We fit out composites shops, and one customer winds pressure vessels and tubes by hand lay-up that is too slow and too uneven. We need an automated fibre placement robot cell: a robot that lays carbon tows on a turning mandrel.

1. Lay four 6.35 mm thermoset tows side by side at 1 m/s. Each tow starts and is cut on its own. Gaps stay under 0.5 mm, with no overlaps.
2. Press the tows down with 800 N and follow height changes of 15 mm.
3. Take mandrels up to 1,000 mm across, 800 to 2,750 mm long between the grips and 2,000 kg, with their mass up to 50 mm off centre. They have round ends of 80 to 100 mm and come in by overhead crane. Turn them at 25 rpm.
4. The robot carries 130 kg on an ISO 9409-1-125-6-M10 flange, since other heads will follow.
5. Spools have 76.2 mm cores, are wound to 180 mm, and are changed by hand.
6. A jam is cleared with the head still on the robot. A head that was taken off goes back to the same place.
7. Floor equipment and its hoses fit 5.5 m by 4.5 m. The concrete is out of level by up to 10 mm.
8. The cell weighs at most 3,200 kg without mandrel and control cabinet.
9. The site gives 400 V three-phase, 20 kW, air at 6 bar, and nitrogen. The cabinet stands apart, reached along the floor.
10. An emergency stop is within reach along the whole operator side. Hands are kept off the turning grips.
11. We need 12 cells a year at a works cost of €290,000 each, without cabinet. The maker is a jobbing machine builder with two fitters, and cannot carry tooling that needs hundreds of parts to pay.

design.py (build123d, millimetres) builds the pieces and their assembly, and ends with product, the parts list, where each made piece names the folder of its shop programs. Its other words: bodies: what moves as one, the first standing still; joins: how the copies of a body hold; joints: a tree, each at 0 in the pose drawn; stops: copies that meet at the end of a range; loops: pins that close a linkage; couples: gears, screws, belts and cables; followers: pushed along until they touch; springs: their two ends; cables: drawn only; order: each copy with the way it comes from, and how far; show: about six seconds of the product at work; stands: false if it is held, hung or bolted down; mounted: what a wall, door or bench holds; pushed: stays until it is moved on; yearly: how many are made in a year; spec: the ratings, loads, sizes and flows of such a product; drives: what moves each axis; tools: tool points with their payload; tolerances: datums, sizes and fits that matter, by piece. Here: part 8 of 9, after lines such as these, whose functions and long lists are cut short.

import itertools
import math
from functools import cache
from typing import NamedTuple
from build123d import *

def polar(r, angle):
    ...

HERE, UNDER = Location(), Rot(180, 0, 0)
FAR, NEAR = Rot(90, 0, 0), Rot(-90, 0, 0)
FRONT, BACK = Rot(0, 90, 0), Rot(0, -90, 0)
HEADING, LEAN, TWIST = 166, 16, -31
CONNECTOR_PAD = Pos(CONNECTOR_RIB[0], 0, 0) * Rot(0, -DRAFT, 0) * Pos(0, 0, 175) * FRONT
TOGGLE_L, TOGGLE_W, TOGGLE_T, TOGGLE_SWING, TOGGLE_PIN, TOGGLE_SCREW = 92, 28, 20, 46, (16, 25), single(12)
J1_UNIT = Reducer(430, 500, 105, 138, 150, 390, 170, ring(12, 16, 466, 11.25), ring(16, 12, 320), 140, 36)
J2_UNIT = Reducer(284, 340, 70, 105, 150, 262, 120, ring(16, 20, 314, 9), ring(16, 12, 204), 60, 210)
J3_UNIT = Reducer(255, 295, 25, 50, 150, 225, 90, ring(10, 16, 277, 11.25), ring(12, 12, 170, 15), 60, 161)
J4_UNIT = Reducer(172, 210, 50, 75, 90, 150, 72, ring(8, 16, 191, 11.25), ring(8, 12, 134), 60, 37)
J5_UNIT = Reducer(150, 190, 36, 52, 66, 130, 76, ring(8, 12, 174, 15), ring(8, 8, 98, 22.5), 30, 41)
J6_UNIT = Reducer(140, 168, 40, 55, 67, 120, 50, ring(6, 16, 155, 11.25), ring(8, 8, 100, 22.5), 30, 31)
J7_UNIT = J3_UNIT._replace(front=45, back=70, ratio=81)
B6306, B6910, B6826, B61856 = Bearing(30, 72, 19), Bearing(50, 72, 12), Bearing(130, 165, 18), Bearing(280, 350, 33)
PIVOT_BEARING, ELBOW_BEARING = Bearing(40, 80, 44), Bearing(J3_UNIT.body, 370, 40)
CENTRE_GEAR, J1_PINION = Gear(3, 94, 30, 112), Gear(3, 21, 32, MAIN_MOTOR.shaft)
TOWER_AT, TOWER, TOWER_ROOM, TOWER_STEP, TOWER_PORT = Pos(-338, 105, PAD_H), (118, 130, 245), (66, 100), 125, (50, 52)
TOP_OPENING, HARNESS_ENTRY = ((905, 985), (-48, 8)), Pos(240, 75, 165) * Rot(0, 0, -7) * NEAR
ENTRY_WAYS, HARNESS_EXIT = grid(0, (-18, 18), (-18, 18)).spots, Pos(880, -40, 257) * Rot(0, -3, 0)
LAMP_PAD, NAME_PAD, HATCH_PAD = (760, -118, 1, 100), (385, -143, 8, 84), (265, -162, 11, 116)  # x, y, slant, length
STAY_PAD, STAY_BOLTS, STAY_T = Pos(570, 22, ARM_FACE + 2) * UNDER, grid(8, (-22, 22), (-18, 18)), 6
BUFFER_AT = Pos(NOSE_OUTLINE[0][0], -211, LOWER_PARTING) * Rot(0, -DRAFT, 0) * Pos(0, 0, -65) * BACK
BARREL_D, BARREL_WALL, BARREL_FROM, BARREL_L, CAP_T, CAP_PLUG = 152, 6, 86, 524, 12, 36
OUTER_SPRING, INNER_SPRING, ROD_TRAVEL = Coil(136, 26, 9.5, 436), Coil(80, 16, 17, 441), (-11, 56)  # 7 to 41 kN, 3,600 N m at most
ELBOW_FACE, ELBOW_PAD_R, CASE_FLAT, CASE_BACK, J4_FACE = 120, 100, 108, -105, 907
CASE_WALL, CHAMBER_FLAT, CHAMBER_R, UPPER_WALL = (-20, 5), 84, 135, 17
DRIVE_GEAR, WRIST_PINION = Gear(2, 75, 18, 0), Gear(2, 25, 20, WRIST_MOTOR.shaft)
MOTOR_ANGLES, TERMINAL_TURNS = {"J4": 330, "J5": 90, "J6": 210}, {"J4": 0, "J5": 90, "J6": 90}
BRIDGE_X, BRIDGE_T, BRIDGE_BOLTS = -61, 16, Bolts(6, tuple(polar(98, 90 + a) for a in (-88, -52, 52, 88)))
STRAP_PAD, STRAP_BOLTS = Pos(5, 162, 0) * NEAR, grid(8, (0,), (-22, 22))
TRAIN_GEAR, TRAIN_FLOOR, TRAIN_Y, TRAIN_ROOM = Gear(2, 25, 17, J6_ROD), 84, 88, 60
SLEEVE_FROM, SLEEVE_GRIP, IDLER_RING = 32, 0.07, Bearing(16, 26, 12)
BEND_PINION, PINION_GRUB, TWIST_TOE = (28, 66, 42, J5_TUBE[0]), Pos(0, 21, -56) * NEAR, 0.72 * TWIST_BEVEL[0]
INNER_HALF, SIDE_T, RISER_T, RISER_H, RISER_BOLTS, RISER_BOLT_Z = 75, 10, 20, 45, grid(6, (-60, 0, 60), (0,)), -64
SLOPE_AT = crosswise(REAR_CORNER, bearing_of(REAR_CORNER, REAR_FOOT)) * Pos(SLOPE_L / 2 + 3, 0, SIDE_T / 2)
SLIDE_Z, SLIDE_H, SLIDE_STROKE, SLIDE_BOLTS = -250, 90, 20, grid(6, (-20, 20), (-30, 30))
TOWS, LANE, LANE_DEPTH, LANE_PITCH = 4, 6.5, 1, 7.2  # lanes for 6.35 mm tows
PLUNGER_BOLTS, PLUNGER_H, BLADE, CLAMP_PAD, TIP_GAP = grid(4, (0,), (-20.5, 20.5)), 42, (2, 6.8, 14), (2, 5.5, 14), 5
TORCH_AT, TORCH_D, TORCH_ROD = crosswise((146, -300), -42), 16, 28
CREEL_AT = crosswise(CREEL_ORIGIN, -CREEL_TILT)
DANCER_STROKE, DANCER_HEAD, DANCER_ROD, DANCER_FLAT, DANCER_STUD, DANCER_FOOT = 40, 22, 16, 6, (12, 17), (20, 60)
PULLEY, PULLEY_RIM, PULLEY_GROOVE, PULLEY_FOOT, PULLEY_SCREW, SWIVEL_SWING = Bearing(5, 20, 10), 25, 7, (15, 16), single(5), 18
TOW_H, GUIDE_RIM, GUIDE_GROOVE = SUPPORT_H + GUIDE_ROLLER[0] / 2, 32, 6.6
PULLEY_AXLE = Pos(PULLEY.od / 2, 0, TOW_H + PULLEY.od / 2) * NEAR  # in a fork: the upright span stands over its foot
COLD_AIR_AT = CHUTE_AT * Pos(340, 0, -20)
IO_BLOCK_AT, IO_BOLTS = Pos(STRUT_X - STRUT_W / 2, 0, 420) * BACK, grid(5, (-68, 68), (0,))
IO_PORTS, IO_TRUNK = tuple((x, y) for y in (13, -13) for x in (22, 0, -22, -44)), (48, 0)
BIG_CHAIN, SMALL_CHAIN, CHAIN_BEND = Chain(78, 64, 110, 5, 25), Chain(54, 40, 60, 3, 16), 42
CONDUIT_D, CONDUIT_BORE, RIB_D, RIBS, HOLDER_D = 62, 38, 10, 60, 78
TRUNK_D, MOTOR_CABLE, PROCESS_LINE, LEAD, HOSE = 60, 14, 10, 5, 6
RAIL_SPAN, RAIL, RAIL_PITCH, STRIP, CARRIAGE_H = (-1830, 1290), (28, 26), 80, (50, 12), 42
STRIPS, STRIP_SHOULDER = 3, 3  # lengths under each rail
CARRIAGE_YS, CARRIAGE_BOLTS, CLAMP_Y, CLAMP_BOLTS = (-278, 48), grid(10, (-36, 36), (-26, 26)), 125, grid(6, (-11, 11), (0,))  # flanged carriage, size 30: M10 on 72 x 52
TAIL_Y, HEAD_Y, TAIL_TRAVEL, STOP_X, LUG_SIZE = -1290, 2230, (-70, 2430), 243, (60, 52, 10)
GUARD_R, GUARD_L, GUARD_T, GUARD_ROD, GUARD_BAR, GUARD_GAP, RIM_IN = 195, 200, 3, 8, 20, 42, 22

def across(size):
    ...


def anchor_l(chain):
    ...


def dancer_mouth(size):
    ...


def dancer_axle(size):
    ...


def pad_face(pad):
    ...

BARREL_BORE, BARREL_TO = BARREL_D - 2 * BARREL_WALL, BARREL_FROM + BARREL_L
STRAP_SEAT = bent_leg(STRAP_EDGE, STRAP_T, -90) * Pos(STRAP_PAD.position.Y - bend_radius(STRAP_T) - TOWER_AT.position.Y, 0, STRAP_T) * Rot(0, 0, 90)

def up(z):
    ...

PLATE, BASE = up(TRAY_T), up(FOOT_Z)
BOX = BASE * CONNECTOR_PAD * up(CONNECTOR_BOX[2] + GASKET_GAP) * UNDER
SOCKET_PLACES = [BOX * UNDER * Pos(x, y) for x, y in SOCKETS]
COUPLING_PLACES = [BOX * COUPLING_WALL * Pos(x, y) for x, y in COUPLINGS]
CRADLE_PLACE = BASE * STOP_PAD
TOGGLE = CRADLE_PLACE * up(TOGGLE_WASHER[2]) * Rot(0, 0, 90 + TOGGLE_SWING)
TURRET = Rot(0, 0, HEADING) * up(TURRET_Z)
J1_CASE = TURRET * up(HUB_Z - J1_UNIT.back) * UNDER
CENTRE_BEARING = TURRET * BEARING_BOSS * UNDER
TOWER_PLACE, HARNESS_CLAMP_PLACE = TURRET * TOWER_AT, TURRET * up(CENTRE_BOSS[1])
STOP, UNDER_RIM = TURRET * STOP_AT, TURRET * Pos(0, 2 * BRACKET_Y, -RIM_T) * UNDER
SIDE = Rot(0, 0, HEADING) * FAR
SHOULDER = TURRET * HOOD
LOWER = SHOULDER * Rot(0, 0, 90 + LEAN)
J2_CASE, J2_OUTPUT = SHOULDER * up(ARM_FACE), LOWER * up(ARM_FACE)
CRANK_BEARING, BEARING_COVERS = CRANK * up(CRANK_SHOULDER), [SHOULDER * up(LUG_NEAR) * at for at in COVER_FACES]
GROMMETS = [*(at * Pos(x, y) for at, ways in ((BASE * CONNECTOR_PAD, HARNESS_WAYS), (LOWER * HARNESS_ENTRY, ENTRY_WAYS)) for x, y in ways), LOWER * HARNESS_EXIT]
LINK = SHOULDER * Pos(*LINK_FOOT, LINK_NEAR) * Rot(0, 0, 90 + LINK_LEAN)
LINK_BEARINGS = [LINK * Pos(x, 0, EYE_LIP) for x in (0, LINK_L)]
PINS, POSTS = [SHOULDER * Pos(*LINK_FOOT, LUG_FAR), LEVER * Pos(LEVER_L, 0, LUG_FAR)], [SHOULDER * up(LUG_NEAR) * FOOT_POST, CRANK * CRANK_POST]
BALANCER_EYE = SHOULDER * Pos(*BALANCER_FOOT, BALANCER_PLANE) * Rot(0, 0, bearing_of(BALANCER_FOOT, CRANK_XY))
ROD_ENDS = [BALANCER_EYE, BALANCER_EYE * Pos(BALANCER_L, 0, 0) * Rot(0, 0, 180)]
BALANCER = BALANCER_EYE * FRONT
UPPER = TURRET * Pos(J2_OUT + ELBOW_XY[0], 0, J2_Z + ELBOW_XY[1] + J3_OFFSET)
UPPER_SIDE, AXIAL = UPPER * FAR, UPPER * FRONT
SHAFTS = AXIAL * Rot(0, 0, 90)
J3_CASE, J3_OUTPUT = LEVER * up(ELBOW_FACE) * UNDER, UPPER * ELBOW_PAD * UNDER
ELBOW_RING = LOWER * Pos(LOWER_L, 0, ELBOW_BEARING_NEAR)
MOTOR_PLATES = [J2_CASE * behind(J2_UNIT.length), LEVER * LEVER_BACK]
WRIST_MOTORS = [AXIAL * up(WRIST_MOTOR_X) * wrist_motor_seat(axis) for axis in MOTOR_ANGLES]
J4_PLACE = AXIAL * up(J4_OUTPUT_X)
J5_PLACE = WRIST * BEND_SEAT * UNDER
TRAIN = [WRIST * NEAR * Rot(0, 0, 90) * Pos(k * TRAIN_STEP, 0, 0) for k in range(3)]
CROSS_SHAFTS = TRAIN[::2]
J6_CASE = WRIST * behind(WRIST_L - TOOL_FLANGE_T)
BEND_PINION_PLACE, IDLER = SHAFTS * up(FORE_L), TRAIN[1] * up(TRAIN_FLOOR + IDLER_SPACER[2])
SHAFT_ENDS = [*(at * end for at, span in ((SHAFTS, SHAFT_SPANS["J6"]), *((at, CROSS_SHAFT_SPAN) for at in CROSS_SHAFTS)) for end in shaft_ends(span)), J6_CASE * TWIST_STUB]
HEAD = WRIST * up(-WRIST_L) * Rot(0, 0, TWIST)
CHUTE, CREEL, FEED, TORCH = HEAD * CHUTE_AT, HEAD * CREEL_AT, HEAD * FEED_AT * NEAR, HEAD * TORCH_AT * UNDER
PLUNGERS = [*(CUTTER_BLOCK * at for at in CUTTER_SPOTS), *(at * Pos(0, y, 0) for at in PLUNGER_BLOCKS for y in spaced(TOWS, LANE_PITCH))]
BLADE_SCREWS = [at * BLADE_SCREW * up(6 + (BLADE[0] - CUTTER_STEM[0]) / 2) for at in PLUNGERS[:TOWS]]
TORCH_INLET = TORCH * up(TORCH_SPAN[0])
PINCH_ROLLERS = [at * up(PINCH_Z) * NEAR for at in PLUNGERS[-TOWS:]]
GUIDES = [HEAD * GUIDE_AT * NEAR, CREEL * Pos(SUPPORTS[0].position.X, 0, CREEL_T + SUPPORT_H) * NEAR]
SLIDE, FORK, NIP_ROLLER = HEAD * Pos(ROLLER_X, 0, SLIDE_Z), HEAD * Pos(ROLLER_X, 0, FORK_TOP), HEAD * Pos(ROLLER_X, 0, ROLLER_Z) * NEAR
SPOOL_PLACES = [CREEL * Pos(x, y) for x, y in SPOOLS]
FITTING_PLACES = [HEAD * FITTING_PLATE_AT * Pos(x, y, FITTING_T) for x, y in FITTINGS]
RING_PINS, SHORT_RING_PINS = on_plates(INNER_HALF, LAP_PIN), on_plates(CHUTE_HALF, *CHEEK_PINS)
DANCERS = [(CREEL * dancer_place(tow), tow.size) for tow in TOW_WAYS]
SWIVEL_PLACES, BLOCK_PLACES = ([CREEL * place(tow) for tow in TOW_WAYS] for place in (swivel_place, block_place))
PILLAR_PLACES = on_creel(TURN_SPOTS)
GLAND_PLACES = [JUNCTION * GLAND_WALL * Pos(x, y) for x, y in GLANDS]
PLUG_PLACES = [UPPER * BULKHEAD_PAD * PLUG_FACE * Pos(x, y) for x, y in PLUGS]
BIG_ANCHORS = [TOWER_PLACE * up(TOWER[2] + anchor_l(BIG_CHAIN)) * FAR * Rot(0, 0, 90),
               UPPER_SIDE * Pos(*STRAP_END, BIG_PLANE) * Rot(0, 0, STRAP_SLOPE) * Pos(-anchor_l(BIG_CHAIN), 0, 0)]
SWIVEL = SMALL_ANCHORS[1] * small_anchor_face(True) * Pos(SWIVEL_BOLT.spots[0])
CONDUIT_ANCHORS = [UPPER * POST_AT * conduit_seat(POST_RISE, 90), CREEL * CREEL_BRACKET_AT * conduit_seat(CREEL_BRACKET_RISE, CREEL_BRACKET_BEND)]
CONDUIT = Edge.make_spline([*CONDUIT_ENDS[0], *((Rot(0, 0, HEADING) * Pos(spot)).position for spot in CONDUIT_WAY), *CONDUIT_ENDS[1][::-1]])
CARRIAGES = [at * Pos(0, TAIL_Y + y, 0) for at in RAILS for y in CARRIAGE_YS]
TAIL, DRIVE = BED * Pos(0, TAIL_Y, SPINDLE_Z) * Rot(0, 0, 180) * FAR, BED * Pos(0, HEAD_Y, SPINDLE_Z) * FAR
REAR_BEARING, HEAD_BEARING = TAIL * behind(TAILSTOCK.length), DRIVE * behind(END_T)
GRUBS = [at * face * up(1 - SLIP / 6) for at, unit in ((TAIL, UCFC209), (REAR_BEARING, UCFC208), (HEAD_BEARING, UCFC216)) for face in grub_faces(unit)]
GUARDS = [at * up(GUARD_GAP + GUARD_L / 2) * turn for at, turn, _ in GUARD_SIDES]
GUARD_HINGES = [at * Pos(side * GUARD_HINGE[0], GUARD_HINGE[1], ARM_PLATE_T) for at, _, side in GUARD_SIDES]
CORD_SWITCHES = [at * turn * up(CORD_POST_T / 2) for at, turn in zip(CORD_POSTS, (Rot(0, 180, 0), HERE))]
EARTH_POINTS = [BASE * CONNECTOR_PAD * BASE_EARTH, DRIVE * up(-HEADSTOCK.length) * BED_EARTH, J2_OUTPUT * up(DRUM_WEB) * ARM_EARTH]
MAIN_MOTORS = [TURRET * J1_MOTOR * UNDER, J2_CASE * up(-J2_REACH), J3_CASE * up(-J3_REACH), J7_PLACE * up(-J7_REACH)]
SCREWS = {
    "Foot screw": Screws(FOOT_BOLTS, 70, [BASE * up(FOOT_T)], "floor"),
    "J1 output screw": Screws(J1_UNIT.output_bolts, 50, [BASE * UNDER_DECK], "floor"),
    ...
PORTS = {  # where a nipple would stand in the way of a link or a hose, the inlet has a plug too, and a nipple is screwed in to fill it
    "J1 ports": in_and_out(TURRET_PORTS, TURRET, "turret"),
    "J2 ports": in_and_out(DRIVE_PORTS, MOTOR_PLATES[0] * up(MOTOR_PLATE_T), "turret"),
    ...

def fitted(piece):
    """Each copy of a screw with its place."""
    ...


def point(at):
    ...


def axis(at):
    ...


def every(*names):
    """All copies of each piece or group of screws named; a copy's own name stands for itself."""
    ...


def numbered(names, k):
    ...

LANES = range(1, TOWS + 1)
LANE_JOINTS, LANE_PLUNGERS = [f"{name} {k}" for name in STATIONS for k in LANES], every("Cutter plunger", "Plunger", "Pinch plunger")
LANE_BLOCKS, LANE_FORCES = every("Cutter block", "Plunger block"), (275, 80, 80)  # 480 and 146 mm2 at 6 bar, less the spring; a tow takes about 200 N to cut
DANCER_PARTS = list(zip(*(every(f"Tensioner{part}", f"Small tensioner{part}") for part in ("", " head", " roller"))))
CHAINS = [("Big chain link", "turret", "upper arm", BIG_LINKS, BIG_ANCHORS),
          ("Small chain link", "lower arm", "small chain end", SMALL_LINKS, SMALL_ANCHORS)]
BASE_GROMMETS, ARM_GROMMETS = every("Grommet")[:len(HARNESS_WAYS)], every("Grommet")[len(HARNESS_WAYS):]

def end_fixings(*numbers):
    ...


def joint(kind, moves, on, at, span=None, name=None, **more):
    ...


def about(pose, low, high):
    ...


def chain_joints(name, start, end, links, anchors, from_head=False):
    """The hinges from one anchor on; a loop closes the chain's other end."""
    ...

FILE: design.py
# The ranges of J1 to J6 are those of the bare arm; the controller keeps head, boom and chains clear of arm, bed and floor
JOINTS = [
    joint("hinge", "turret", "floor", J1_CASE * UNDER, about(HEADING - 180, -180, 180), "J1"),
    joint("hinge", "stop lever", "floor", TOGGLE * up(TOGGLE_T / 2), (-2 * TOGGLE_SWING, 0)),
    joint("hinge", "lower arm", "turret", J2_CASE, about(LEAN, -75, 60), "J2"),
    joint("hinge", "lever", "lower arm", ELBOW_RING * up(ELBOW_BEARING.width / 2), (-14, 68)),  # this and the next three: as far as J2 takes them
    joint("hinge", "rear link", "turret", LINK_BEARINGS[0] * up(PIVOT_BEARING.width / 2), (-100, 56)),
    joint("hinge", "balancer", "turret", BALANCER_EYE, (-4, 11)),
    joint("slide", "balancer rod", "balancer", BALANCER * up(BARREL_TO), ROD_TRAVEL),
    joint("hinge", "upper arm", "lever", J3_CASE * UNDER, (-120, 250), "J3"),
    joint("hinge", "forearm", "upper arm", J4_PLACE, (-360, 360), "J4"),
    joint("hinge", "wrist", "forearm", J5_PLACE * UNDER, about(-90, -130, 130), "J5"),
    joint("hinge", "head", "wrist", J6_CASE * UNDER, about(TWIST, -360, 360), "J6"),
    joint("hinge", "spindle", "floor", HEAD_BEARING * up(20), name="J7"),
    joint("hinge", "J1 input", "turret", CENTRE_BEARING * up(B6826.width / 2)),
    *[joint("hinge", f"{name} rotor", on, at) for name, on, at in zip(("J1", "J2", "J3", "J7"), ("turret", "turret", "lever", "floor"), MAIN_MOTORS)],
    *[joint("hinge", f"{name} rotor", "upper arm", at) for name, at in zip(MOTOR_ANGLES, WRIST_MOTORS)],
    *[joint("hinge", f"{name} shaft", "upper arm", AXIAL * up(x)) for name, x in (("J4", CASE_WALL[0] + 9), ("J5", BRIDGE_X + 8), ("J6", CASE_BACK - 6))],
    joint("hinge", "J5 input", "forearm", J5_PLACE * up(-20)),
    *[joint("hinge", name, "wrist", at * up(z)) for name, at, z in zip(("upper cross shaft", "idler", "lower cross shaft"), TRAIN, (SLEEVE_FROM + 4, TRAIN_Y + 8, SLEEVE_FROM + 4))],
    joint("hinge", "J6 input", "wrist", J6_CASE * up(-30)),
    joint("slide", "fork", "head", SLIDE * UNDER, (0, SLIDE_STROKE), "compaction"),
    joint("hinge", "compaction roller", "fork", NIP_ROLLER),
    joint("hinge", "feed roller", "head", FEED * up(-INNER_HALF), name="feed"),
    *[joint("hinge", name, "head", at) for name, at in zip(("chute guide", "creel guide"), GUIDES)],
    *[joint("slide", name, "head", at * up(20) * UNDER, (0, TIP_GAP)) for name, at in zip(LANE_JOINTS, PLUNGERS)],
    *[joint("hinge", f"pinch roller {k}", f"pinch {k}", at) for k, at in zip(LANES, PINCH_ROLLERS)],
    *[joint("hinge", f"spool {k}", "head", at * up(-20), holds_by=numbered(("Spool brake", "Spool brake rotor"), k)) for k, at in zip(LANES, SPOOL_PLACES)],
    *[joint("slide", f"dancer {k}", "head", at * up(dancer_mouth(size) - 10), (-DANCER_STROKE, 0), holds_by="load") for k, (at, size) in zip(LANES, DANCERS)],  # air against tow
    *[joint("hinge", f"dancer roller {k}", f"dancer {k}", at * dancer_axle(size)) for k, (at, size) in zip(LANES, DANCERS)],
    *[joint("hinge", f"swivel fork {k}", "head", at * up(PULLEY_FOOT[1] + 5), across(2 * SWIVEL_SWING), holds_by="load") for k, at in zip(LANES, SWIVEL_PLACES)],  # the tow aims it
    *[joint("hinge", f"swivel pulley {k}", f"swivel fork {k}", at * PULLEY_AXLE) for k, at in zip(LANES, SWIVEL_PLACES)],
    *[joint("hinge", f"block pulley {k}", "head", at * PULLEY_AXLE) for k, at in zip(LANES, BLOCK_PLACES)],
    *[joint("hinge", f"lane pulley {k}", "head", at * up(TOW_H)) for k, at in zip(LANES, PILLAR_PLACES)],
    joint("slide", "tailstock", "floor", CARRIAGES[0] * up(RAIL[1] / 2) * NEAR, TAIL_TRAVEL, holds_by=["Rail clamp-1", "Rail-1"]),
    joint("hinge", "tail spindle", "tailstock", TAIL * up(15)),
    *[joint("hinge", name, on, at * up(15) * turn, (-100, 0), holds_by=numbered(("Guard hinge", "Guard pin"), k))
      for k, name, on, at, turn in zip((1, 2), ("tail guard", "head guard"), ("tailstock", "floor"), GUARD_HINGES, (UNDER, HERE))],
    *chain_joints(*CHAINS[0], from_head=True), *chain_joints(*CHAINS[1])]

LOOPS = [
    {"between": ["rear link", "lever"], "at": point(LINK_BEARINGS[1] * up(PIVOT_BEARING.width / 2)), "axis": axis(LINK)},
    {"between": ["balancer rod", "lower arm"], "at": point(ROD_ENDS[1]), "axis": axis(LINK)},
    {"between": ["big chain link 1", "turret"], "at": point(BIG_ANCHORS[0]), "axis": axis(BIG_ANCHORS[0])},
    {"between": ["small chain end", "upper arm"], "at": point(SWIVEL * up(STAY_T / 2)), "axis": axis(SWIVEL)}]


def couple(follows, drive, ratio, between, unit=False):
    return {"follows": follows, "drive": drive, "ratio": ratio, "between": every(*between), **({"unit": True} if unit else {})}


def reduced(follows, name, ratio, driven="output"):
    return couple(follows, name, ratio, (f"{name} reducer input", f"{name} reducer {driven}"), True)


WRIST_STEP = -DRIVE_GEAR.teeth / WRIST_PINION.teeth

# J4 also turns the inputs of J5 and J6, and J5 that of J6; the controller takes these shares out, and the couples leave them out
COUPLES = [
    reduced("J1 input", "J1", J1_UNIT.ratio),
    couple("J1 rotor", "J1 input", CENTRE_GEAR.teeth / J1_PINION.teeth, ("J1 pinion", "Centre gear")),
    reduced("J2 rotor", "J2", J2_UNIT.ratio),
    reduced("J3 rotor", "J3", -J3_UNIT.ratio),
    reduced("J4 shaft", "J4", J4_UNIT.ratio),
    couple("J4 rotor", "J4 shaft", WRIST_STEP, ("Long pinion", "J4 gear")),
    reduced("J5 input", "J5", J5_UNIT.ratio, "case"),
    couple("J5 shaft", "J5 input", -1, ("Bend pinion", "Bend bevel"), True),
    couple("J5 rotor", "J5 shaft", WRIST_STEP, ("Short pinion-1", "J5 gear")),
    reduced("J6 input", "J6", -J6_UNIT.ratio),
    couple("lower cross shaft", "J6 input", -1, ("Twist bevel-3", "Twist bevel-4"), True),
    couple("idler", "lower cross shaft", -1, ("Idler gear", "Train gear-2")),
    couple("upper cross shaft", "idler", -1, ("Train gear-1", "Idler gear")),
    couple("J6 shaft", "upper cross shaft", 1, ("Twist bevel-1", "Twist bevel-2"), True),
    couple("J6 rotor", "J6 shaft", WRIST_STEP, ("Short pinion-2", "J6 gear")),
    reduced("J7 rotor", "J7", J7_UNIT.ratio)]


def servo(name, motor, k, rated, peak, speed, **more):
    return {"joint": name, "by": numbered((f"{motor} motor case", f"{motor} motor rotor"), k), "rated": rated, "peak": peak, "speed": speed, "brake": True, **more}


DRIVES = [  # motor torque x ratio x 0.85, or what the reducer bears if that is less
    servo("J1", "Main", 1, 4400, 11000, 110), servo("J2", "Main", 2, 5700, 12000, 110), servo("J3", "Main", 3, 4400, 11000, 110),
    servo("J4", "Wrist", 1, 735, 1800, 140), servo("J5", "Wrist", 2, 735, 1800, 135, **{"with": "J4"}), servo("J6", "Wrist", 3, 420, 1050, 230, **{"with": "J5"}),
    servo("J7", "Main", 4, 2200, 5500, 180),
    {"joint": "compaction", "by": ["Slide body-1", "Slide rods-1"], "rated": 880, "peak": 1110, "speed": 100},
    {"joint": "feed", "by": ["Feed motor-1", "Feed motor shaft-1"], "rated": 1, "peak": 2.5, "speed": 3600},
    *[{"joint": name, "by": [LANE_BLOCKS[k // TOWS], plunger], "rated": LANE_FORCES[k // TOWS], "peak": LANE_FORCES[k // TOWS], "speed": 500}
      for k, (name, plunger) in enumerate(zip(LANE_JOINTS, LANE_PLUNGERS))]]


# ---------------------------------------------------------------- Joins

def joined(how, host, *others):
    return [[copy, every(host)[0], how] for copy in every(*others)]


def paired(how, first, second):
    """Joins copy to copy; one of the second takes as many of the first as it comes to."""
    firsts, seconds = every(first), every(second)
    return [[copy, seconds[k * len(seconds) // len(firsts)], how] for k, copy in enumerate(firsts)]


JOINS = [
    # Bearings, bushes, seals and dowels are pressed in
    *joined("press", "Connector box", *every("Board standoff")[:4]), *joined("press", "Junction box", *every("Board standoff")[4:]),
    *joined("press", "Turret", "Centre seal"), *joined("press", "Centre gear", "Centre bearing inner ring"),
    *joined("press", "Rear link", "Link cap", "Link seal"), *joined("press", "Front cap", "Rod bush"),
    *joined("press", "Bearing cover-1", "Inner crank seal"), *joined("press", "Bearing cover-2", "Outer crank seal"),
    *joined("press", "Wrist motor plate", "J6 bearing outer ring"), *joined("press", "J5 tube", "Shaft bush", "Neck bearing inner ring"),
    *[join for name in MOTOR_ANGLES for join in joined("press", f"{name} gear", f"{name} bearing inner ring")],
    *joined("press", "Wrist body", "Neck bearing outer ring", "Trunnion bearing outer ring"), *joined("press", "Bearing sleeve-1", "Trunnion bearing inner ring"),
    *paired("press", "Cross bearing outer ring", "Bearing sleeve"), *paired("press", "Cross bearing inner ring", "Cross shaft"),
    *joined("press", "Wrist housing", "Bearing sleeve"), *joined("press", "Idler gear", "Idler ring"), *joined("press", "Tool flange", "Tool dowel"),
    *joined("press", "Near cheek", "Feed bearing outer ring"), *joined("press", "Feed roller", "Feed bearing inner ring"),
    *joined("press", "Roller axle", "Roller fork", "Roller core"),
    *joined("press", "Adapter plate", "Head dowel"), *paired("press", "Spool hub", "Spool brake rotor"),
    *paired("press", "Spool star", "Spool brake rotor"), *paired("press", "Spool rod", "Spool brake rotor"), *joined("press", "Cooler", "Cooler nozzle"), *joined("press", "Upper stay", "Swivel bush"),
    *joined("press", "Base", "Base dowel", *BASE_GROMMETS), *joined("press", "Lower arm", *ARM_GROMMETS), *joined("press", "Turret", "Bracket dowel"),
    *joined("press", "Crank disc", "Crank bearing inner ring"), *joined("press", "Upper arm", "Bridge dowel", "Plate dowel"),
    *paired("press", "Headstock dowel", "Headstock sole"), *paired("press", "Guard cross pin", "Guard bar"),
    # The ball of a short ring pin gives way in the cheek, and springs out behind it
    *[[pin, f"{('Near', 'Far')[k % 2]} cheek-1", "snap"] for k, pin in enumerate(every("Short ring pin"))],
    # The gaskets are self-adhesive
    *joined("glue", "Base", "Box gasket"), *joined("glue", "Junction lid", "Lid gasket"),
    # Keyed hubs, small inserts and the outer rings in large castings and in the bridge are set with retaining compound
    *joined("glue", "Turret", "Centre bearing outer ring"), *joined("glue", "Rear link", "Link bearing outer ring"), *joined("glue", "Link bracket", "Crank bearing outer ring"),
    *joined("glue", "Upper arm", "J4 bearing outer ring"), *joined("glue", "Bearing bridge", "J5 bearing outer ring"), *joined("glue", "J5 tube", "Middle bush"),
    *joined("glue", "Main motor rotor-1", "J1 pinion"), *joined("glue", "Main motor rotor-2", "J2 reducer input"),
    *joined("glue", "Main motor rotor-3", "J3 reducer input"), *joined("glue", "Main motor rotor-4", "J7 reducer input"),
    *joined("glue", "Wrist motor rotor-1", "Long pinion"), *joined("glue", "Wrist motor rotor-2", "Short pinion-1"), *joined("glue", "Wrist motor rotor-3", "Short pinion-2"),
    *joined("glue", "J4 tube", "J4 gear", "J4 reducer input"), *joined("glue", "J5 tube", "J5 gear", "Bend pinion"), *joined("glue", "J6 rod", "J6 gear", "Twist bevel-1", "Shim-5"),
    *joined("glue", "J5 reducer input", "Bend bevel"), *joined("glue", "J6 reducer input", "Twist bevel-4"),
    *joined("glue", "Cross shaft-1", "Twist bevel-2", "Train gear-1"), *joined("glue", "Cross shaft-2", "Twist bevel-3", "Train gear-2"),
    *joined("glue", "Drive hub", "Head spindle"),
    *paired("glue", "Guide core", "Guide axle"), *joined("glue", "Far cheek", "Guide axle-1"), *joined("clamp", "Guide axle-2", "Shaft support"),
    *paired("glue", "Clamp pad", "Plunger"), *joined("clamp", "Torch tube", "Torch lagging"),
    *paired("glue", "Guard rim", "Guard bar"), *paired("clamp", "Guard trim", "Guard shell"),
    *joined("rests", "Key holder", "Chuck key"),
    # Bed and pedestals: MAG fillet welds
    *[join for beam in every("Bed beam") for join in joined("weld", beam, "Cross member")],
    *[[gusset, f"Bed beam-{k // 2 % 2 + 1}", "weld"] for k, gusset in enumerate(every("Gusset"))], *paired("weld", "Gusset", "Jack plate"),
    *paired("weld", "Rail strip", "Bed beam"), *paired("weld", "Headstock pad", "Bed beam"), *joined("weld", "Bed beam-1", "Cord post"),
    *joined("weld", "Cross member-1", "Stop lug-1", "Stop lug-2"), *joined("weld", "Cross member-3", "Stop lug-3", "Stop lug-4"),
    *[join for stock in ("Tailstock", "Headstock") for end in ("front", "back") for join in joined("weld", f"{stock} {end}", f"{stock} sole", f"{stock} skin")],
    *joined("weld", "Tailstock skin-1", "Key holder")]


# ---------------------------------------------------------------- Order of assembly

def put(names, at=HERE, travel=60):
    """Brings copies in along the z of a face."""
    return [{"put": every(*names.split(", ")), "from": axis(at), "travel": travel}]


def one_by_one(name, places, travel=60):
    return [step for copy, at in zip(every(name), places) for step in put(copy, at, travel)]


def screwed(*names):
    """One step for each face that screws go in from."""
    steps = []
    for name in names:
        group, screws = SCREWS[name], every(name)
        size = len(group.bolts.spots)
        steps += [step for k, face in enumerate(group.faces) for step in put(", ".join(screws[k * size:(k + 1) * size]), face, group.length + 2)]
    return steps


def tucked(name):
    """Screws under an overhang come in from the side, then down into their holes."""
    (_, spots), length, (face,), _ = SCREWS[name]
    moves = [(Vector(0, 0, length + 2), Vector(x, y).normalized() * 250) for x, y in spots]
    return [{"put": [screw], "path": [point(Pos((face * Pos(way)).position - face.position)) for way in (out, aside)]} for screw, (out, aside) in zip(every(name), moves)]


def unit(name, steps, at=HERE, travel=100):
    """Builds a group aside and brings it in."""
    return [{"group": name, "steps": steps}, {"put": [f"@{name}"], "from": axis(at), "travel": travel}]


def rings(name, k=1):
    return f"{name} outer ring-{k}, {name} inner ring-{k}"


def motor_parts(size, k):
    return ", ".join(numbered([f"{size} motor {part}" for part in ("case", "brake", "encoder", "rotor")], k))


def reducer_parts(name, parts=("case", "output", "input")):
    return ", ".join(f"{name} reducer {part}" for part in parts)


def motor_with(size, k, gear, at):
    return unit(f"{size.lower()} motor {k}", put(motor_parts(size, k)) + put(gear, at, 90), at * UNDER, 220)


def gear_with_bearing(name):
    """The bearing is pressed onto the hub on the bench; its outer ring later slips into a bonded seat."""
    return unit(f"{name} gear with bearing", [*put(f"{name} gear"), *put(rings(f"{name} bearing"), AXIAL, 20)], REARWARD, 60)


def pinned(k):
    """A link pin, held behind its lug by a retainer."""
    return put(f"Link pin-{k}", PINS[k - 1], 50) + put(f"Retainer-{2 * k - 1}", PINS[k - 1] * UNDER, 10)


def greased(*names):
    """Screws in the nipples and plugs of grease chambers."""
    return [step for name in names for step in one_by_one(name, [*PORTS[name].nipples, *PORTS[name].plugs], 12)]


def sealed_cover(k, side):
    at = BEARING_COVERS[k - 1]
    return unit(f"{side.lower()} cover", [*put(f"Bearing cover-{k}"), *put(f"{side} crank seal", at * UNDER, 22), *greased(f"{side} cover ports")], at, 30)


def end_fixed(*numbers):
    return [step for k in numbers for copy in end_fixings(k) for step in put(copy, SHAFT_ENDS[k - 1], 14)]


def cartridge(k):
    at = CROSS_SHAFTS[k - 1]
    return unit(f"cartridge {k}", [
        *put(f"Bearing sleeve-{k}"), *put(rings("Cross bearing", 2 * k - 1), at * UNDER, 20), *put(rings("Cross bearing", 2 * k), at, 20),
        *put(f"Cross shaft-{k}", at, 100), *put(f"Shim-{2 * k - 1}", at * UNDER, 25), *put(f"Shim-{2 * k}", at, 25),
        *put(f"Shaft key-{2 * k + 1}, Shaft key-{2 * k + 2}", at * FRONT, 30),
        *put(f"Twist bevel-{k + 1}", at * UNDER, 30), *put(f"Train gear-{k}", at, 30), *end_fixed(2 * k + 1, 2 * k + 2)], at, 110)


def fittings(name, nut, places, travel):
    return put(name, places[0], travel) + put(nut, places[0] * UNDER, travel)


def guide(k):
    return [*put(f"Guide axle-{k}"), *put(f"Guide core-{k}, Guide tyre-{k}", GUIDES[k - 1], 100)]


def pedestal(name, at):
    return [*put(f"{name} sole-1"), *put(f"{name} front"), *put(f"{name} sole-2", UNDER, 30), *put(f"{name} back"), *put(f"{name} skin", HERE, 750)]


def rail_screws():
    """The carriages are pushed along the rail to reach the screws under them."""
    under = {screw for screw, (at, _) in zip(every("Rail screw"), fitted("Rail screw")) if min(abs(at.position.Y - TAIL_Y - y) for y in CARRIAGE_YS) < 60}
    return [{"put": [screw for screw in every("Rail screw") if (screw in under) == hidden], "from": axis(HERE), "travel": 90,
             **({"aside": {carriage: [0, 2 * RAIL_PITCH, 0] for carriage in every("Carriage")}} if hidden else {})} for hidden in (False, True)]


def guard(k, end):
    at, hinge = GUARDS[k - 1], GUARD_HINGES[k - 1]
    return [*put(f"Guard hinge-{k}, Guard pin-{k}", hinge, 20), *screwed(f"{end} guard hinge screw"),
            *unit(f"guard {k}", [*put(f"Guard bar-{k}"), *put(f"Guard rim-{2 * k - 1}, Guard rim-{2 * k}", HERE, 30), *put(f"Guard shell-{k}", hinge, GUARD_L + 10),
                                 *screwed(f"{end} guard screw"), *put(f"Guard trim-{2 * k - 1}", at * UNDER, 20), *put(f"Guard trim-{2 * k}", at, 20)], hinge, 260),
            *put(f"Guard cross pin-{k}", UNDER, GUARD_BAR + 2)]


REARWARD, SIDEWAYS = AXIAL * UNDER, HEAD * NEAR
ORDER = [
    # Floor plate, base and turret
    *put("Drip tray"), *put("Floor plate", HERE, 90), *put("Arm anchor", HERE, 90), *put("Arm anchor washer"), *put("Arm anchor nut"),
    *unit("pedestal", [
        *put("Turret"), *put("Centre seal", UNDER, 90), *put(rings("Centre bearing"), UNDER, 90),
        *unit("J1 gearing", [*put(reducer_parts("J1")), *put("Centre gear"), *screwed("Centre gear screw")], UNDER, 100), *screwed("J1 case screw"),
        *put("Base", UNDER, 220), *screwed("J1 output screw"), *put("Centre tube", UNDER, 480), *screwed("Centre tube screw")], HERE, 100),
    *tucked("Foot screw"), *put("Base dowel", HERE, 64), *screwed("Flag screw"),
    *put("Stop block", STOP), *screwed("Stop screw"), *put("Limit switch", STOP), *screwed("Limit switch screw"),
    *put("Stop cradle, Toggle washer", CRADLE_PLACE), *screwed("Cradle screw"), *put("Stop lever", CRADLE_PLACE), *put("Toggle shim", CRADLE_PLACE), *put("Toggle screw", CRADLE_PLACE),
    *put(", ".join([*BASE_GROMMETS, "Box gasket"]), BASE * CONNECTOR_PAD, 40),
    *put("Box pillar", BASE * CONNECTOR_PAD, 20), *put("Earth lug-1", EARTH_POINTS[0], 20), *screwed("Base earth screw"),
    *unit("connector box", [*put("Connector box"), *put(", ".join(every("Board standoff")[:4]), BOX * UNDER, 20), *fittings("Harness socket", "Socket nut", SOCKET_PLACES, 160),
                            *fittings("Supply coupling", "Coupling nut", COUPLING_PLACES, 35),
                            *put("Battery board", BOX, 160), *screwed("Battery board screw")], BOX * UNDER, 160), *screwed("Connector box screw"),
    *motor_with("Main", 1, "J1 pinion", MAIN_MOTORS[0]), *screwed("J1 motor screw"),
    *put("Chain tower"), *screwed("Tower screw", "Tower cap screw"), *greased("J1 ports"), *put("Eye bolt, Rating plate-1, Harness clamp"), *screwed("Hood plate screw", "Harness clamp screw"),
    # Shoulder and lower arm
    *put(reducer_parts("J2", ("case", "output")), SHOULDER, 160), *screwed("J2 case screw"), *put("Motor plate-1", MOTOR_PLATES[0], 120), *screwed("J2 plate screw"), *greased("J2 ports"),
    *motor_with("Main", 2, "J2 reducer input", MAIN_MOTORS[1]), *screwed("J2 motor screw"),
    *put("Lower arm", SHOULDER, 300), *screwed("J2 output screw"), *put("Earth lug-3", SHOULDER, 200), *screwed("Arm earth screw"),
    *put(", ".join(ARM_GROMMETS[:-1]), LOWER * HARNESS_ENTRY, 40), *put(ARM_GROMMETS[-1], LOWER * HARNESS_EXIT, 40),
    *put("Rating plate-2", LOWER * pad_face(NAME_PAD)), *put("Hatch", LOWER * pad_face(HATCH_PAD)), *put("Lamp base, Lamp lens", LOWER * pad_face(LAMP_PAD)),
    *screwed("Rating plate screw", "Hatch screw", "Lamp screw"), *put("Buffer", LOWER * BUFFER_AT, 20),
    *unit("bracket", [*put("Link bracket"), *put("Balancer post", SHOULDER, 20), *screwed("Foot post screw"), *pinned(1), *screwed("Bracket pin screw"),
                      *sealed_cover(1, "Inner"), *screwed("Inner cover screw")], SHOULDER, 200),
    *unit("crank", [*put("Crank disc"), *put(rings("Crank bearing"), SHOULDER, 60), *sealed_cover(2, "Outer"), *put("Crank post", SHOULDER, 20), *screwed("Crank post screw")], SHOULDER, 120),
    *screwed("Crank screw", "Outer cover screw"),
    *screwed("Bracket screw"), {"put": every("Toe screw"), "path": [[0, 0, -90], [round(150 * v, 4) for v in axis(TURRET * FAR)]]},
    *put("Bracket dowel", UNDER, 62),
    # Elbow lever, rear link and balancer
    *put(rings("Elbow bearing"), SHOULDER * UNDER), *screwed("Elbow bearing screw"), *put("Elbow lever", SHOULDER, 120),
    *put(reducer_parts("J3", ("case", "output")), J3_CASE, 160), *screwed("J3 case screw"), *pinned(2), *screwed("Lever pin screw"),
    *unit("rear link", [*put("Rear link"), *put(rings("Link bearing", 1), LINK, 80), *put(rings("Link bearing", 2), LINK, 80),
                        *put("Link seal", LINK * UNDER, 20), *greased("Link ports")], LINK, 200),
    *put("Retainer-2, Retainer-4", LINK), *screwed("Link foot screw", "Link top screw"), *put("Link cap", LINK),
    *unit("balancer", [
        *put("Balancer rod"), *put("Piston", BALANCER * UNDER), *screwed("Piston screw"), *put("Inner spring", BALANCER, 480), *put("Balancer spring", BALANCER, 480),
        *unit("front cap", [*put("Front cap"), *put("Rod bush", BALANCER)], BALANCER, 180), *put("Balancer barrel", BALANCER * UNDER, BARREL_L + 20),
        *put("Rear cap", BALANCER * UNDER), *screwed("Barrel screw"),
        *put("Rod end-1, Rod end ball-1", BALANCER * UNDER), *put("Rod end-2, Rod end ball-2", BALANCER)], LINK, 200),
    *put("Retainer-5, Retainer-6", LINK), *screwed("Balancer foot screw", "Balancer rod screw"),
    # Upper arm with its shafts and gears
    *put("Upper arm", J3_CASE, 100), *screwed("J3 output screw"), *put("Motor plate-2", MOTOR_PLATES[1]), *screwed("J3 plate screw"), *greased("J3 ports"),
    *motor_with("Main", 3, "J3 reducer input", MAIN_MOTORS[2]), *screwed("J3 motor screw"),
    *put(reducer_parts("J4"), AXIAL), *screwed("J4 case screw"), *greased("J4 ports"),
    *unit("J4 shaft", [*put("J4 tube"), *put("Tube key-1, Tube key-2", SHAFTS * FRONT, 20), *gear_with_bearing("J4")], REARWARD, 1100),
    *put("Forearm", AXIAL), *tucked("J4 output screw"), *put("Bridge spacer, Bridge dowel", REARWARD, 110),
    *put("Bearing bridge", REARWARD, 100), *screwed("Bridge screw"),
    *unit("J5 shaft", [*put("J5 tube"), *put("Middle bush", REARWARD, 800), *put("Shaft bush-1", REARWARD, 30), *put("Shaft bush-2", AXIAL, 30), *put("Tube key-3", SHAFTS * FRONT, 20), *gear_with_bearing("J5")], REARWARD, 1600),
    *put("Neck spacer", AXIAL, 200), *put(rings("Neck bearing"), AXIAL, 100), *put("Bevel spacer", AXIAL, 80), *put("Tube key-4", SHAFTS * FRONT, 20), *put("Bend pinion", AXIAL, 40),
    *put("Pinion set screw", BEND_PINION_PLACE * PINION_GRUB, 10),
    *unit("J6 shaft", [*put("J6 rod"), *put("Shim-5", AXIAL, 25), *put("Shaft key-2", SHAFTS * FRONT, 20), *put("Twist bevel-1", AXIAL, 30), *end_fixed(2)], AXIAL, 1620),
    {"put": ["Shaft key-1"], "path": [[round(10 * v, 4) for v in axis(SHAFTS * FRONT)], [round(40 * v, 4) for v in axis(REARWARD)]]}, *put("J6 gear", REARWARD), *end_fixed(1),
    *unit("motor plate", [*put("Wrist motor plate"), *put(rings("J6 bearing"), AXIAL, 20), *greased("Gear case ports")], REARWARD), *screwed("Wrist plate screw"),
    *put("Plate dowel", REARWARD, 40),
    *[step for k, gear in ((2, "Short pinion-2"), (1, "Short pinion-1"), (0, "Long pinion"))
      for step in [*motor_with("Wrist", k + 1, gear, AXIAL), screwed("Wrist motor screw")[k]]],
    # Wrist
    *put("Wrist body", AXIAL, 220), *tucked("Neck screw"), *greased("J5 ports"), *put(rings("Trunnion bearing"), TRAIN[0], 20),
    *unit("wrist housing", [*put("Wrist housing"), *greased("J6 ports")], AXIAL, 180),
    *unit("J5 gearing", [*put(reducer_parts("J5")), *put("Bend shim", J5_PLACE, 30), *put("Bend key", J5_PLACE * FRONT, 20), *put("Bend bevel", J5_PLACE, 30)], J5_PLACE * UNDER), *screwed("J5 output screw"),
    *put("Wrist cap", J5_PLACE * UNDER, 30), *screwed("J5 case screw"), *cartridge(1), *cartridge(2),
    *put("Idler spacer", TRAIN[1], 40), *unit("idler", [*put("Idler stud, Idler ring"), *put("Idler gear", TRAIN[1], 30)], TRAIN[1], 50),
    *put("Keyhole cover", TRAIN[1]), *screwed("Cover screw"), *greased("Train ports"),
    *unit("J6 gearing", [*put(reducer_parts("J6")), *put("Shim-6", HERE, 30), *put("Shaft key-7", J6_CASE * FRONT, 20), *put("Twist bevel-4", HERE, 30), *end_fixed(7)], UNDER), *screwed("J6 case screw"),
    *put("Tool flange", UNDER), *screwed("J6 output screw"), *put("Pilot ring, Tool dowel", UNDER), *put("Adapter plate", UNDER), *screwed("Tool screw"),
    # Placement head: the mount, the frame with the slide, the chute between its cheeks, which comes out the same way for new blades or a jam, and last the creel
    *put("Head dowel", UNDER, 30), *unit("mount", [*put("Mount plate"), *put("Riser", UNDER), *screwed("Mount screw")], UNDER), *screwed("Head screw"),
    *unit("frame", [
        *put("Side plate-2"),
        *unit("slide", [*put("Slide body, Slide rods"), *put("Roller fork", UNDER, 20), *screwed("Fork screw"), *put("Roller core, Roller tyre", UNDER, 40),
                        *put("Roller axle", SIDEWAYS)], SIDEWAYS, 160),
        *put("Rear plate, Bottom plate", HEAD * BACK, 100),
        *unit("regulator", [*put("Slope plate"), *put("Regulator", HEAD * SLOPE_AT * UNDER), *screwed("Regulator screw")], SIDEWAYS, 160),
        *put("Side plate-1", SIDEWAYS, 30), *screwed("Slide screw", "Rear plate screw", "Slope plate screw", "Bottom plate screw")], UNDER), *screwed("Riser screw"),
    *unit("chute", [
        *put("Chute"), *put("Anvil", CHUTE, 20), *screwed("Anvil screw"), *put("Chute lid", CHUTE, 20), *screwed("Chute lid screw"),
        *unit("cutters", [*put("Cutter block, Cutter plunger"), *put("Blade", CHUTE * UNDER, 20), *one_by_one("Blade screw", BLADE_SCREWS, 26)], CHUTE, 20),
        *unit("clamps", [*put("Plunger block-1, Plunger"), *put("Clamp pad", CHUTE * UNDER, 20)], CHUTE, 20),
        *put("Plunger block-2, Pinch plunger, Pinch roller", CHUTE, 20), *screwed("Cutter block screw", "Plunger block screw"),
        *unit("feed", [*put("Far cheek"), *put("Feed motor, Feed motor shaft", HEAD * FAR, 50), *screwed("Feed motor screw"),
                       *put("Feed roller", SIDEWAYS, 40), *put("Feed set screw", FEED * FRONT, 10)], CHUTE * UNDER, 150),
        *unit("chute guide", guide(1), SIDEWAYS, 160),
        *unit("torch", [*put("Torch rod"), *put("Torch tube", TORCH * UNDER, 140), *put("Torch element", TORCH * UNDER, 100),
                        *put("Torch set screw", HEAD * TORCH_AT * FRONT, 10), *put("Torch lagging", TORCH, 110)], SIDEWAYS, 150),
        *put("Near cheek", SIDEWAYS, 30), *screwed("Chute screw", "Torch rod screw"), *put(rings("Feed bearing"), SIDEWAYS, 20),
        *put("Air elbow", SIDEWAYS, 20)], CHUTE * UNDER, 200),
    *one_by_one("Ring pin", RING_PINS, 30), *one_by_one("Short ring pin", SHORT_RING_PINS, 20), *screwed("Lap screw"), *put("Hose clip", SIDEWAYS), *screwed("Hose clip screw"),
    *put("Cutter valve bank, Cutter valve coils", SIDEWAYS), *put("Pinch valve bank, Pinch valve coils", SIDEWAYS),
    *put("Cooler, Cooler nozzle", SIDEWAYS), *screwed("Cutter valve screw", "Pinch valve screw", "Cooler screw"),
    *put("Cranked arm-1", SIDEWAYS), *put("Cranked arm-2", HEAD * FAR), *screwed("Arm screw"),
    *unit("strut", [*put("Brace-1"), *put("Strut"), *screwed("Strut screw")]), *put("Brace-2, Brace-3", CREEL * FRONT, 80), *screwed("Brace screw"),
    *put("Fitting plate", HEAD * FRONT, 20), *screwed("Fitting plate screw"),
    *fittings("Gas fitting", "Fitting nut", FITTING_PLACES, 35), *put("IO block", HEAD * BACK, 10), *screwed("IO block screw"),
    *unit("creel", [
        *put("Creel plate"), *[step for k in LANES for step in put(f"Spool brake-{k}, Spool brake rotor-{k}", CREEL * UNDER, 30)], *screwed("Spool brake screw"),
        *put("Spool star", CREEL, 20), *put("Spool hub", CREEL, 20), *put("Core spring", CREEL, 30), *screwed(*(f"Core spring screw {k}" for k in LANES)),
        *put("Spool rod", CREEL), *put("Spool collar", CREEL, 160), *put("Collar screw", CREEL * FRONT, 10),
        *unit("creel guide", [*guide(2), *put("Shaft support-1", GUIDES[1], 20), *put("Shaft support-2", GUIDES[1] * UNDER, 20)], CREEL), *screwed("Support screw"),
        *put("Thick post, Thin post", CREEL), *screwed("Guide post screw"),
        *put("Swivel base, Swivel fork, Swivel pulley", CREEL), *put("Pulley block, Block pulley", CREEL), *screwed("Pulley screw"), *put("Pulley pillar, Lane pulley", CREEL),
        *[step for parts in DANCER_PARTS for step in put(", ".join(parts), CREEL)], *put("Tensioner nut", CREEL * UNDER, 20),
        *put("Creel bracket", CREEL, 120), *screwed("Creel bracket screw")], CREEL, 150), *screwed("Creel screw", "Strut head screw"),
    # Dress pack
    *put("Arm tray", UPPER * NEAR, 220), *screwed("Tray screw"),
    *unit("junction box", [*put("Junction box"), *put(", ".join(every("Board standoff")[4:]), UNDER, 20), *fittings("Gland", "Gland nut", GLAND_PLACES, 15),
                           *put("Valve board", HERE, 100), *screwed("Valve board screw", "Junction side screw")]),
    *put("Junction pillar", HERE, 120), *unit("lid", [*put("Junction lid"), *put("Lid gasket", UNDER, 20)]), *screwed("Junction lid screw"),
    *put("Sensor block"), *screwed("Sensor block screw"),
    *[step for piece, screw in (("Conduit post", "Post"), ("Bulkhead", "Bulkhead"), ("Mast", "Mast")) for step in put(piece, UPPER * NEAR) + screwed(f"{screw} screw")],
    *fittings("Plug", "Plug nut", PLUG_PLACES, 32), *put("Sensor plug", UPPER * NEAR, 140), *screwed("Sensor plug screw"),
    *put("Boom mount, Boom"), *screwed("Boom screw"), *put("Chain strap", UPPER * NEAR, 200), *screwed("Strap screw"),
    *put("Lower stay", UPPER * NEAR), *screwed("Lower stay screw"),
    *unit("upper stay", [*put("Upper stay"), *put("Swivel bush", SWIVEL, 10)], UNDER, 60), *screwed("Upper stay screw"),
    *put("Big chain foot"), *tucked("Lower chain screw"), *put("Big chain head", UPPER * STRAP_PAD * STRAP_SEAT), *screwed("Upper chain screw"),
    *put("Small chain foot", UPPER * NEAR), *screwed("Lower anchor screw"), *put("Small chain head", UNDER), *put("Swivel screw", SWIVEL, 20),
    *one_by_one("Conduit holder", CONDUIT_ANCHORS), *screwed("Post anchor screw", "Creel anchor screw"),
    *[{"put": [link], "in_place": "threaded"} for name, *_ in CHAINS for link in every(name)],
    # Bed, stocks and guards
    *put("Sleeper"), *put("Bed anchor", HERE, 70), *put("Bed anchor washer"), *put("Bed anchor nut"), *put("Jack stud"), *put("Jack nut", HERE, 80),
    *unit("bed", [*put("Bed beam-1"), *put("Cross member", FRONT), *put("Bed beam-2", FRONT), *put("Gusset", UNDER, 210), *put("Jack plate", UNDER),
                  *put("Stop lug, Headstock pad"), *one_by_one("Rail strip", [HERE] * 2 * STRIPS), *put("Cord post", BACK)]), *put("Lock nut"),
    *one_by_one("Cord switch", CORD_SWITCHES), *screwed("Cord switch screw"),
    *put("Rail-1, Carriage-1, Carriage-2"), *put("Rail-2, Carriage-3, Carriage-4"), *rail_screws(), *put("Rail clamp", NEAR, 2500),
    *unit("tailstock", [*pedestal("Tailstock", TAIL), *put("Key holder", BACK)]), *screwed("Carriage screw", "Rail clamp screw"),
    *put("Tail bearing housing, Tail bearing insert", TAIL), *put("Rear bearing housing, Rear bearing insert", REAR_BEARING), *screwed("Tail bearing screw", "Rear bearing screw"),
    *put("Guard arm-1", TAIL, 20), *screwed("Tail guard arm screw"),
    *unit("tail spindle", [*put("Tail spindle"), *put("Tail back plate", TAIL), *screwed("Tail nose screw"), *put("Tail chuck", TAIL), *screwed("Tail chuck screw")], TAIL, 400),
    *one_by_one("Bearing set screw", GRUBS, 12)[:4], *put("Tailstock lid"), *screwed("Tailstock lid screw"), *put("Chuck key", HERE, 120),
    *unit("headstock", pedestal("Headstock", DRIVE)), *screwed("Headstock screw"), *put("Headstock dowel", HERE, 40),
    *put("Head bearing housing, Head bearing insert", HEAD_BEARING, 400), *screwed("Head bearing screw"), *put("Guard arm-2", DRIVE, 20), *screwed("Head guard arm screw"),
    *unit("head spindle", [*put("Head spindle"), *put("Head back plate", DRIVE), *screwed("Head nose screw"), *put("Head chuck", DRIVE), *screwed("Head chuck screw")], DRIVE, 320),
    *one_by_one("Bearing set screw", GRUBS, 12)[4:], *put("Spindle key", DRIVE * FRONT, 20),
    *unit("J7 gearing", [*put(reducer_parts("J7", ("case", "output"))), *put("Drive hub", DRIVE), *screwed("Hub screw")], DRIVE * UNDER, 250), *screwed("J7 case screw"), *greased("J7 ports"),
    *motor_with("Main", 4, "J7 reducer input", MAIN_MOTORS[3]), *screwed("J7 motor screw"), *put("Earth lug-2", EARTH_POINTS[1], 20), *screwed("Bed earth screw"),
    *put("Headstock lid"), *screwed("Headstock lid screw"), *guard(1, "Tail"), *guard(2, "Head")]


# ---------------------------------------------------------------- Cables and hoses

def on(body, frame, *points, spread=0):
    """Stations of a way; the cables of a loom lie on a circle of radius spread round them."""
    return [(body, (frame * Pos(spot)).position, spread) for spot in points]


def headings(way):
    places = [place for _, place, _ in way]
    steps = [(b - a).normalized() for a, b in zip(places, places[1:])]
    return [(come + go).normalized() for come, go in zip([steps[0], *steps], [*steps, steps[-1]])]


def cable(d, finish, *legs):
    way = [station for leg in legs for station in leg]
    return {"d": d, "finish": finish, "through": [[body, point(Pos(place)), point(Pos(heading))] for (body, place, _), heading in zip(way, headings(way))]}


def strand(way, k, count, twist=0):
    """The way of one cable in a loom; it winds on by twist degrees from station to station."""
    side, stations = Plane(SIDE).z_dir, []
    for (body, place, spread), heading in zip(way, headings(way)):
        side = (side - heading * side.dot(heading)).normalized()
        u, v = polar(spread, 360 * k / count + twist * len(stations))
        stations.append((body, place + side * u + heading.cross(side) * v, 0))
    return stations


def through_chain(number, spread):
    name, start, end, links, (foot, head) = CHAINS[number]
    chain = (BIG_CHAIN, SMALL_CHAIN)[number]
    middle, reach = (chain.pitch / 2, 0, 0), Vector(anchor_l(chain) + 12, 0, 0)
    return [*on(start, foot, -reach, spread=spread),
            *[station for k, at in enumerate(links, 1) for station in on(f"{name.lower()} {k}", at, middle, spread=spread)], *on(end, head, reach, spread=spread)]


def along_conduit(count, spread=0):
    """As far as the boom carries it, the conduit moves with the upper arm."""
    return [("upper arm" if k < 0.8 * count else "head", CONDUIT @ (k / count), spread) for k in range(count + 1)]


def through_conduit(end, spread=0):
    return [*on("upper arm", CONDUIT_ANCHORS[0], (0, 0, end), spread=spread), *along_conduit(20, spread), *on("head", CONDUIT_ANCHORS[1], (0, 0, end), spread=spread)]


def base_loom(y, z, spread):
    """Three quarters of a turn round the inside of the base, which shares the twist of J1, then up the centre tube and through the clamp."""
    riser = Pos(*polar(y, HEADING + 90))
    return [*on("floor", BASE, *[(*polar(200, angle), z) for angle in range(45, 271, 45)], (*polar(120, 325), z + 15), spread=spread),
            *on("floor", BASE * riser, (0, 0, 180), (0, 0, 245), spread=spread), *on("turret", TURRET, (0, y, -40), (0, y, 10), (0, y, 34), spread=spread)]


def through_grommet(body, k, aside=0):
    return on(body, GROMMETS[k], (0, aside, 20), (0, aside, -45))


def from_socket(socket, k):
    return on("floor", SOCKET_PLACES[socket] * Pos(*polar(14, 45 * k)), (0, 0, -18), (0, 0, -45))


def motor_line(k):
    return from_socket(0, k) + through_grommet("floor", k, -3) + strand(base_loom(-17, 70, MOTOR_CABLE), k, 6)


def lead_line(start, k):
    """A lead shares a motor cable's grommet, and lies in the heart of its loom."""
    return start + through_grommet("floor", k, 7) + strand(base_loom(-17, 70, 3.5), k, 3)


def process_line(k):
    start = on("floor", COUPLING_PLACES[k - 3], (0, 0, -30), (0, 0, -55)) if k >= 3 else from_socket(min(k, 1), 6 + k)
    return start + through_grommet("floor", 6 + k // 2, across(PROCESS_LINE)[k % 2]) + strand(base_loom(22, 125, PROCESS_LINE), k, 6)


def encoder_lead(body, motor, size):
    top, plug = 0.72 * size.flange, -0.89 * size.length
    return cable(LEAD, BLACK_SHEATH, on(body, motor, (0, top, -0.68 * size.length), (0, top + 22, -0.8 * size.length), (0, top - 2, plug - 4), (0, 60, plug)))


def hanger(eye):
    """The cord from an eye of the boom to the conduit."""
    _, sling, _ = min(along_conduit(RIBS), key=lambda station: (station[1] - eye).length)
    return cable(4, BLACK_SHEATH, on("upper arm", HERE, eye - (eye - sling).normalized() * 14, (eye + sling) / 2, sling))


def down_the_head(y, *points):
    """From the conduit's mouth, under the creel and between the cranked arms."""
    return on("head", HEAD, (95, y, 480), (195, y, 365), *points)


def from_port(k):
    x, y = IO_PORTS[k]
    return on("head", HEAD * IO_BLOCK_AT, (x, y, 54), (x, 1.5 * y, 80))


def through_clip(k):
    """Down behind the cooler and through the hose clip, where the bundle parts."""
    u, v = polar(4.5, 72 * k)
    return on("head", HEAD * Pos(u, v, 0), (211, 90, -20), (196, 93, -42), (184, 95.5, -66), (182, 96, -84), (166, 100, -112))


BLACK_SHEATH, WHITE_SHEATH, GREEN_SHEATH, BLUE_SHEATH = "#15161a rubber", "#e9e6cf rubber", "#0f3b33 rubber", "#1c3f9c rubber"
YELLOW_SHEATH, GREY_SHEATH, EARTH_SHEATH, LAGGING, BRAID = "#e6cf1c rubber", "#77756a rubber", "#8fae22 rubber", "#3530b0 rubber", "stainless steel"
CONTROLLER = (1300, 2900)
# The loop on the turret is 1,000 mm long from clamp to arm; J2 draws out about 800 mm of it round the drum
ARM_LOOM = [*on("turret", TURRET, (-15, -35, 110), (-110, -75, 125), (-220, -110, 75), (-265, -175, 60), (-205, -230, 75), (-100, -210, 150), (-40, -175, 290), spread=12),
            *on("lower arm", LOWER * HARNESS_ENTRY, (0, 0, 85), spread=14)]
ELBOW_LOOM = [*on("lower arm", LOWER, (275, 12, 125), (320, 6, 58), (385, 30, 0), (480, 60, -10), (580, 62, 5), (645, 70, 14), spread=8), *through_chain(1, 8)]
MOTOR_DROPS = [  # J3's cable stays in the lower arm and crosses to the lever in a loop of 520 mm, of which the lever draws out 450
    [*on("lower arm", LOWER, (330, 20, 200), (600, 0, 200), (810, -30, 180)), *through_grommet("lower arm", -1)[::-1],
     *on("lower arm", LOWER, (850, -45, 390), (850, -35, 490), (930, -10, 530)), *on("lever", MAIN_MOTORS[2], (0, -200, -140), (0, -120, -128))],
    strand(ELBOW_LOOM, 0, 3) + on("upper arm", UPPER, (-170, -5, -165), (-178, 35, -146), (-200, 80, -135), (-225, 88, -98), (-225, 43, -87)),
    strand(ELBOW_LOOM, 1, 3) + on("upper arm", UPPER, (-160, 5, -158), (-160, 90, -145), (-195, 170, -85), (-225, 192, 15), (-225, 180, 70), (-225, 140, 78)),
    strand(ELBOW_LOOM, 2, 3) + on("upper arm", UPPER, (-185, 0, -148), (-235, 80, -150), (-250, 170, -75), (-250, 200, 40), (-245, 150, 135), (-230, 50, 160), (-225, -10, 160))]

PROCESS_LOOM = [
    *on("turret", TURRET, (-10, 60, 110), (-25, 170, 75), (-50, 265, 40), (-160, 315, 35), (-290, 315, 50), spread=11),
    *on("turret", TOWER_PLACE, (0, 150, TOWER_PORT[1]), (0, 45, TOWER_PORT[1] + 2), (0, 0, 120), spread=11), *through_chain(0, 15),
    *on("upper arm", UPPER, (95, 125, -200), (140, 175, -110), (180, 195, -20), spread=15)]
PLUG_LOOM = on("upper arm", UPPER, (455, 175, 55), (535, 165, 42), (610, 162, 85), spread=11) + through_conduit(-12, 10)
LOOM_STARTS = [on("upper arm", GLAND_PLACES[0], (0, 0, 30), (0, 0, 65)) + on("upper arm", UPPER, (405, 75, 135), (405, 145, 95)),
               *[on("upper arm", at, (0, 0, 62), (0, 0, 97)) for at in (PLUG_PLACES[0], *PLUG_PLACES[2:])]]
PROCESS_SHEATHS = (BLACK_SHEATH, GREEN_SHEATH, BLACK_SHEATH, WHITE_SHEATH, GREEN_SHEATH, BLUE_SHEATH)
TORCH_DROP = down_the_head(-45, (264, -40, 312), (317, -40, 250), (327, -40, 190), (308, -42, 125), (314, -45, 70), (335, -45, -30), (295, -30, -130), (235, -8, -215))
HEAD_DROPS = [
    on("head", HEAD, (50, -10, 500)) + on("head", HEAD * IO_BLOCK_AT * Pos(*IO_TRUNK), (8, 0, 90), (0, 0, 54)),
    TORCH_DROP + on("head", TORCH_INLET, (0, 0, -60), (0, 0, -32)),
    down_the_head(-70, (245, -70, 220), (215, -150, 120), (185, -235, -60)) + on("head", FEED, (0, 0, -235), (0, 0, -INNER_HALF - 120)),
    *[on("head", HEAD, (70, 45, 500)) + on("head", at, (0, 0, -80), (0, 0, -30)) for at in FITTING_PLACES]]
DANCER_CROSS = (CREEL_AT * Pos(-215, 60, -45)).position
GAS_DROPS = [
    [(300, 45, 250), (320, 45, 100), (340, 45, -25), (300, 35, -140), (225, 20, -225), (TORCH_AT * Pos(0, 5, 45)).position],
    [(285, 85, 385), DANCER_CROSS],
    [(262, 70, 250), (238, 90, 100), (222, 92, -10), (205, 96, -92), (110, 100, -128), (-3, 94, -122)]]
COLD_AIR = on("head", HEAD, (248, 129, -48), (280, 129, -54), (290, 122, -84), (266, 110, -112)) + on("head", HEAD * COLD_AIR_AT, (0, 92, 0), (0, 58, 0), (0, 20, 4))
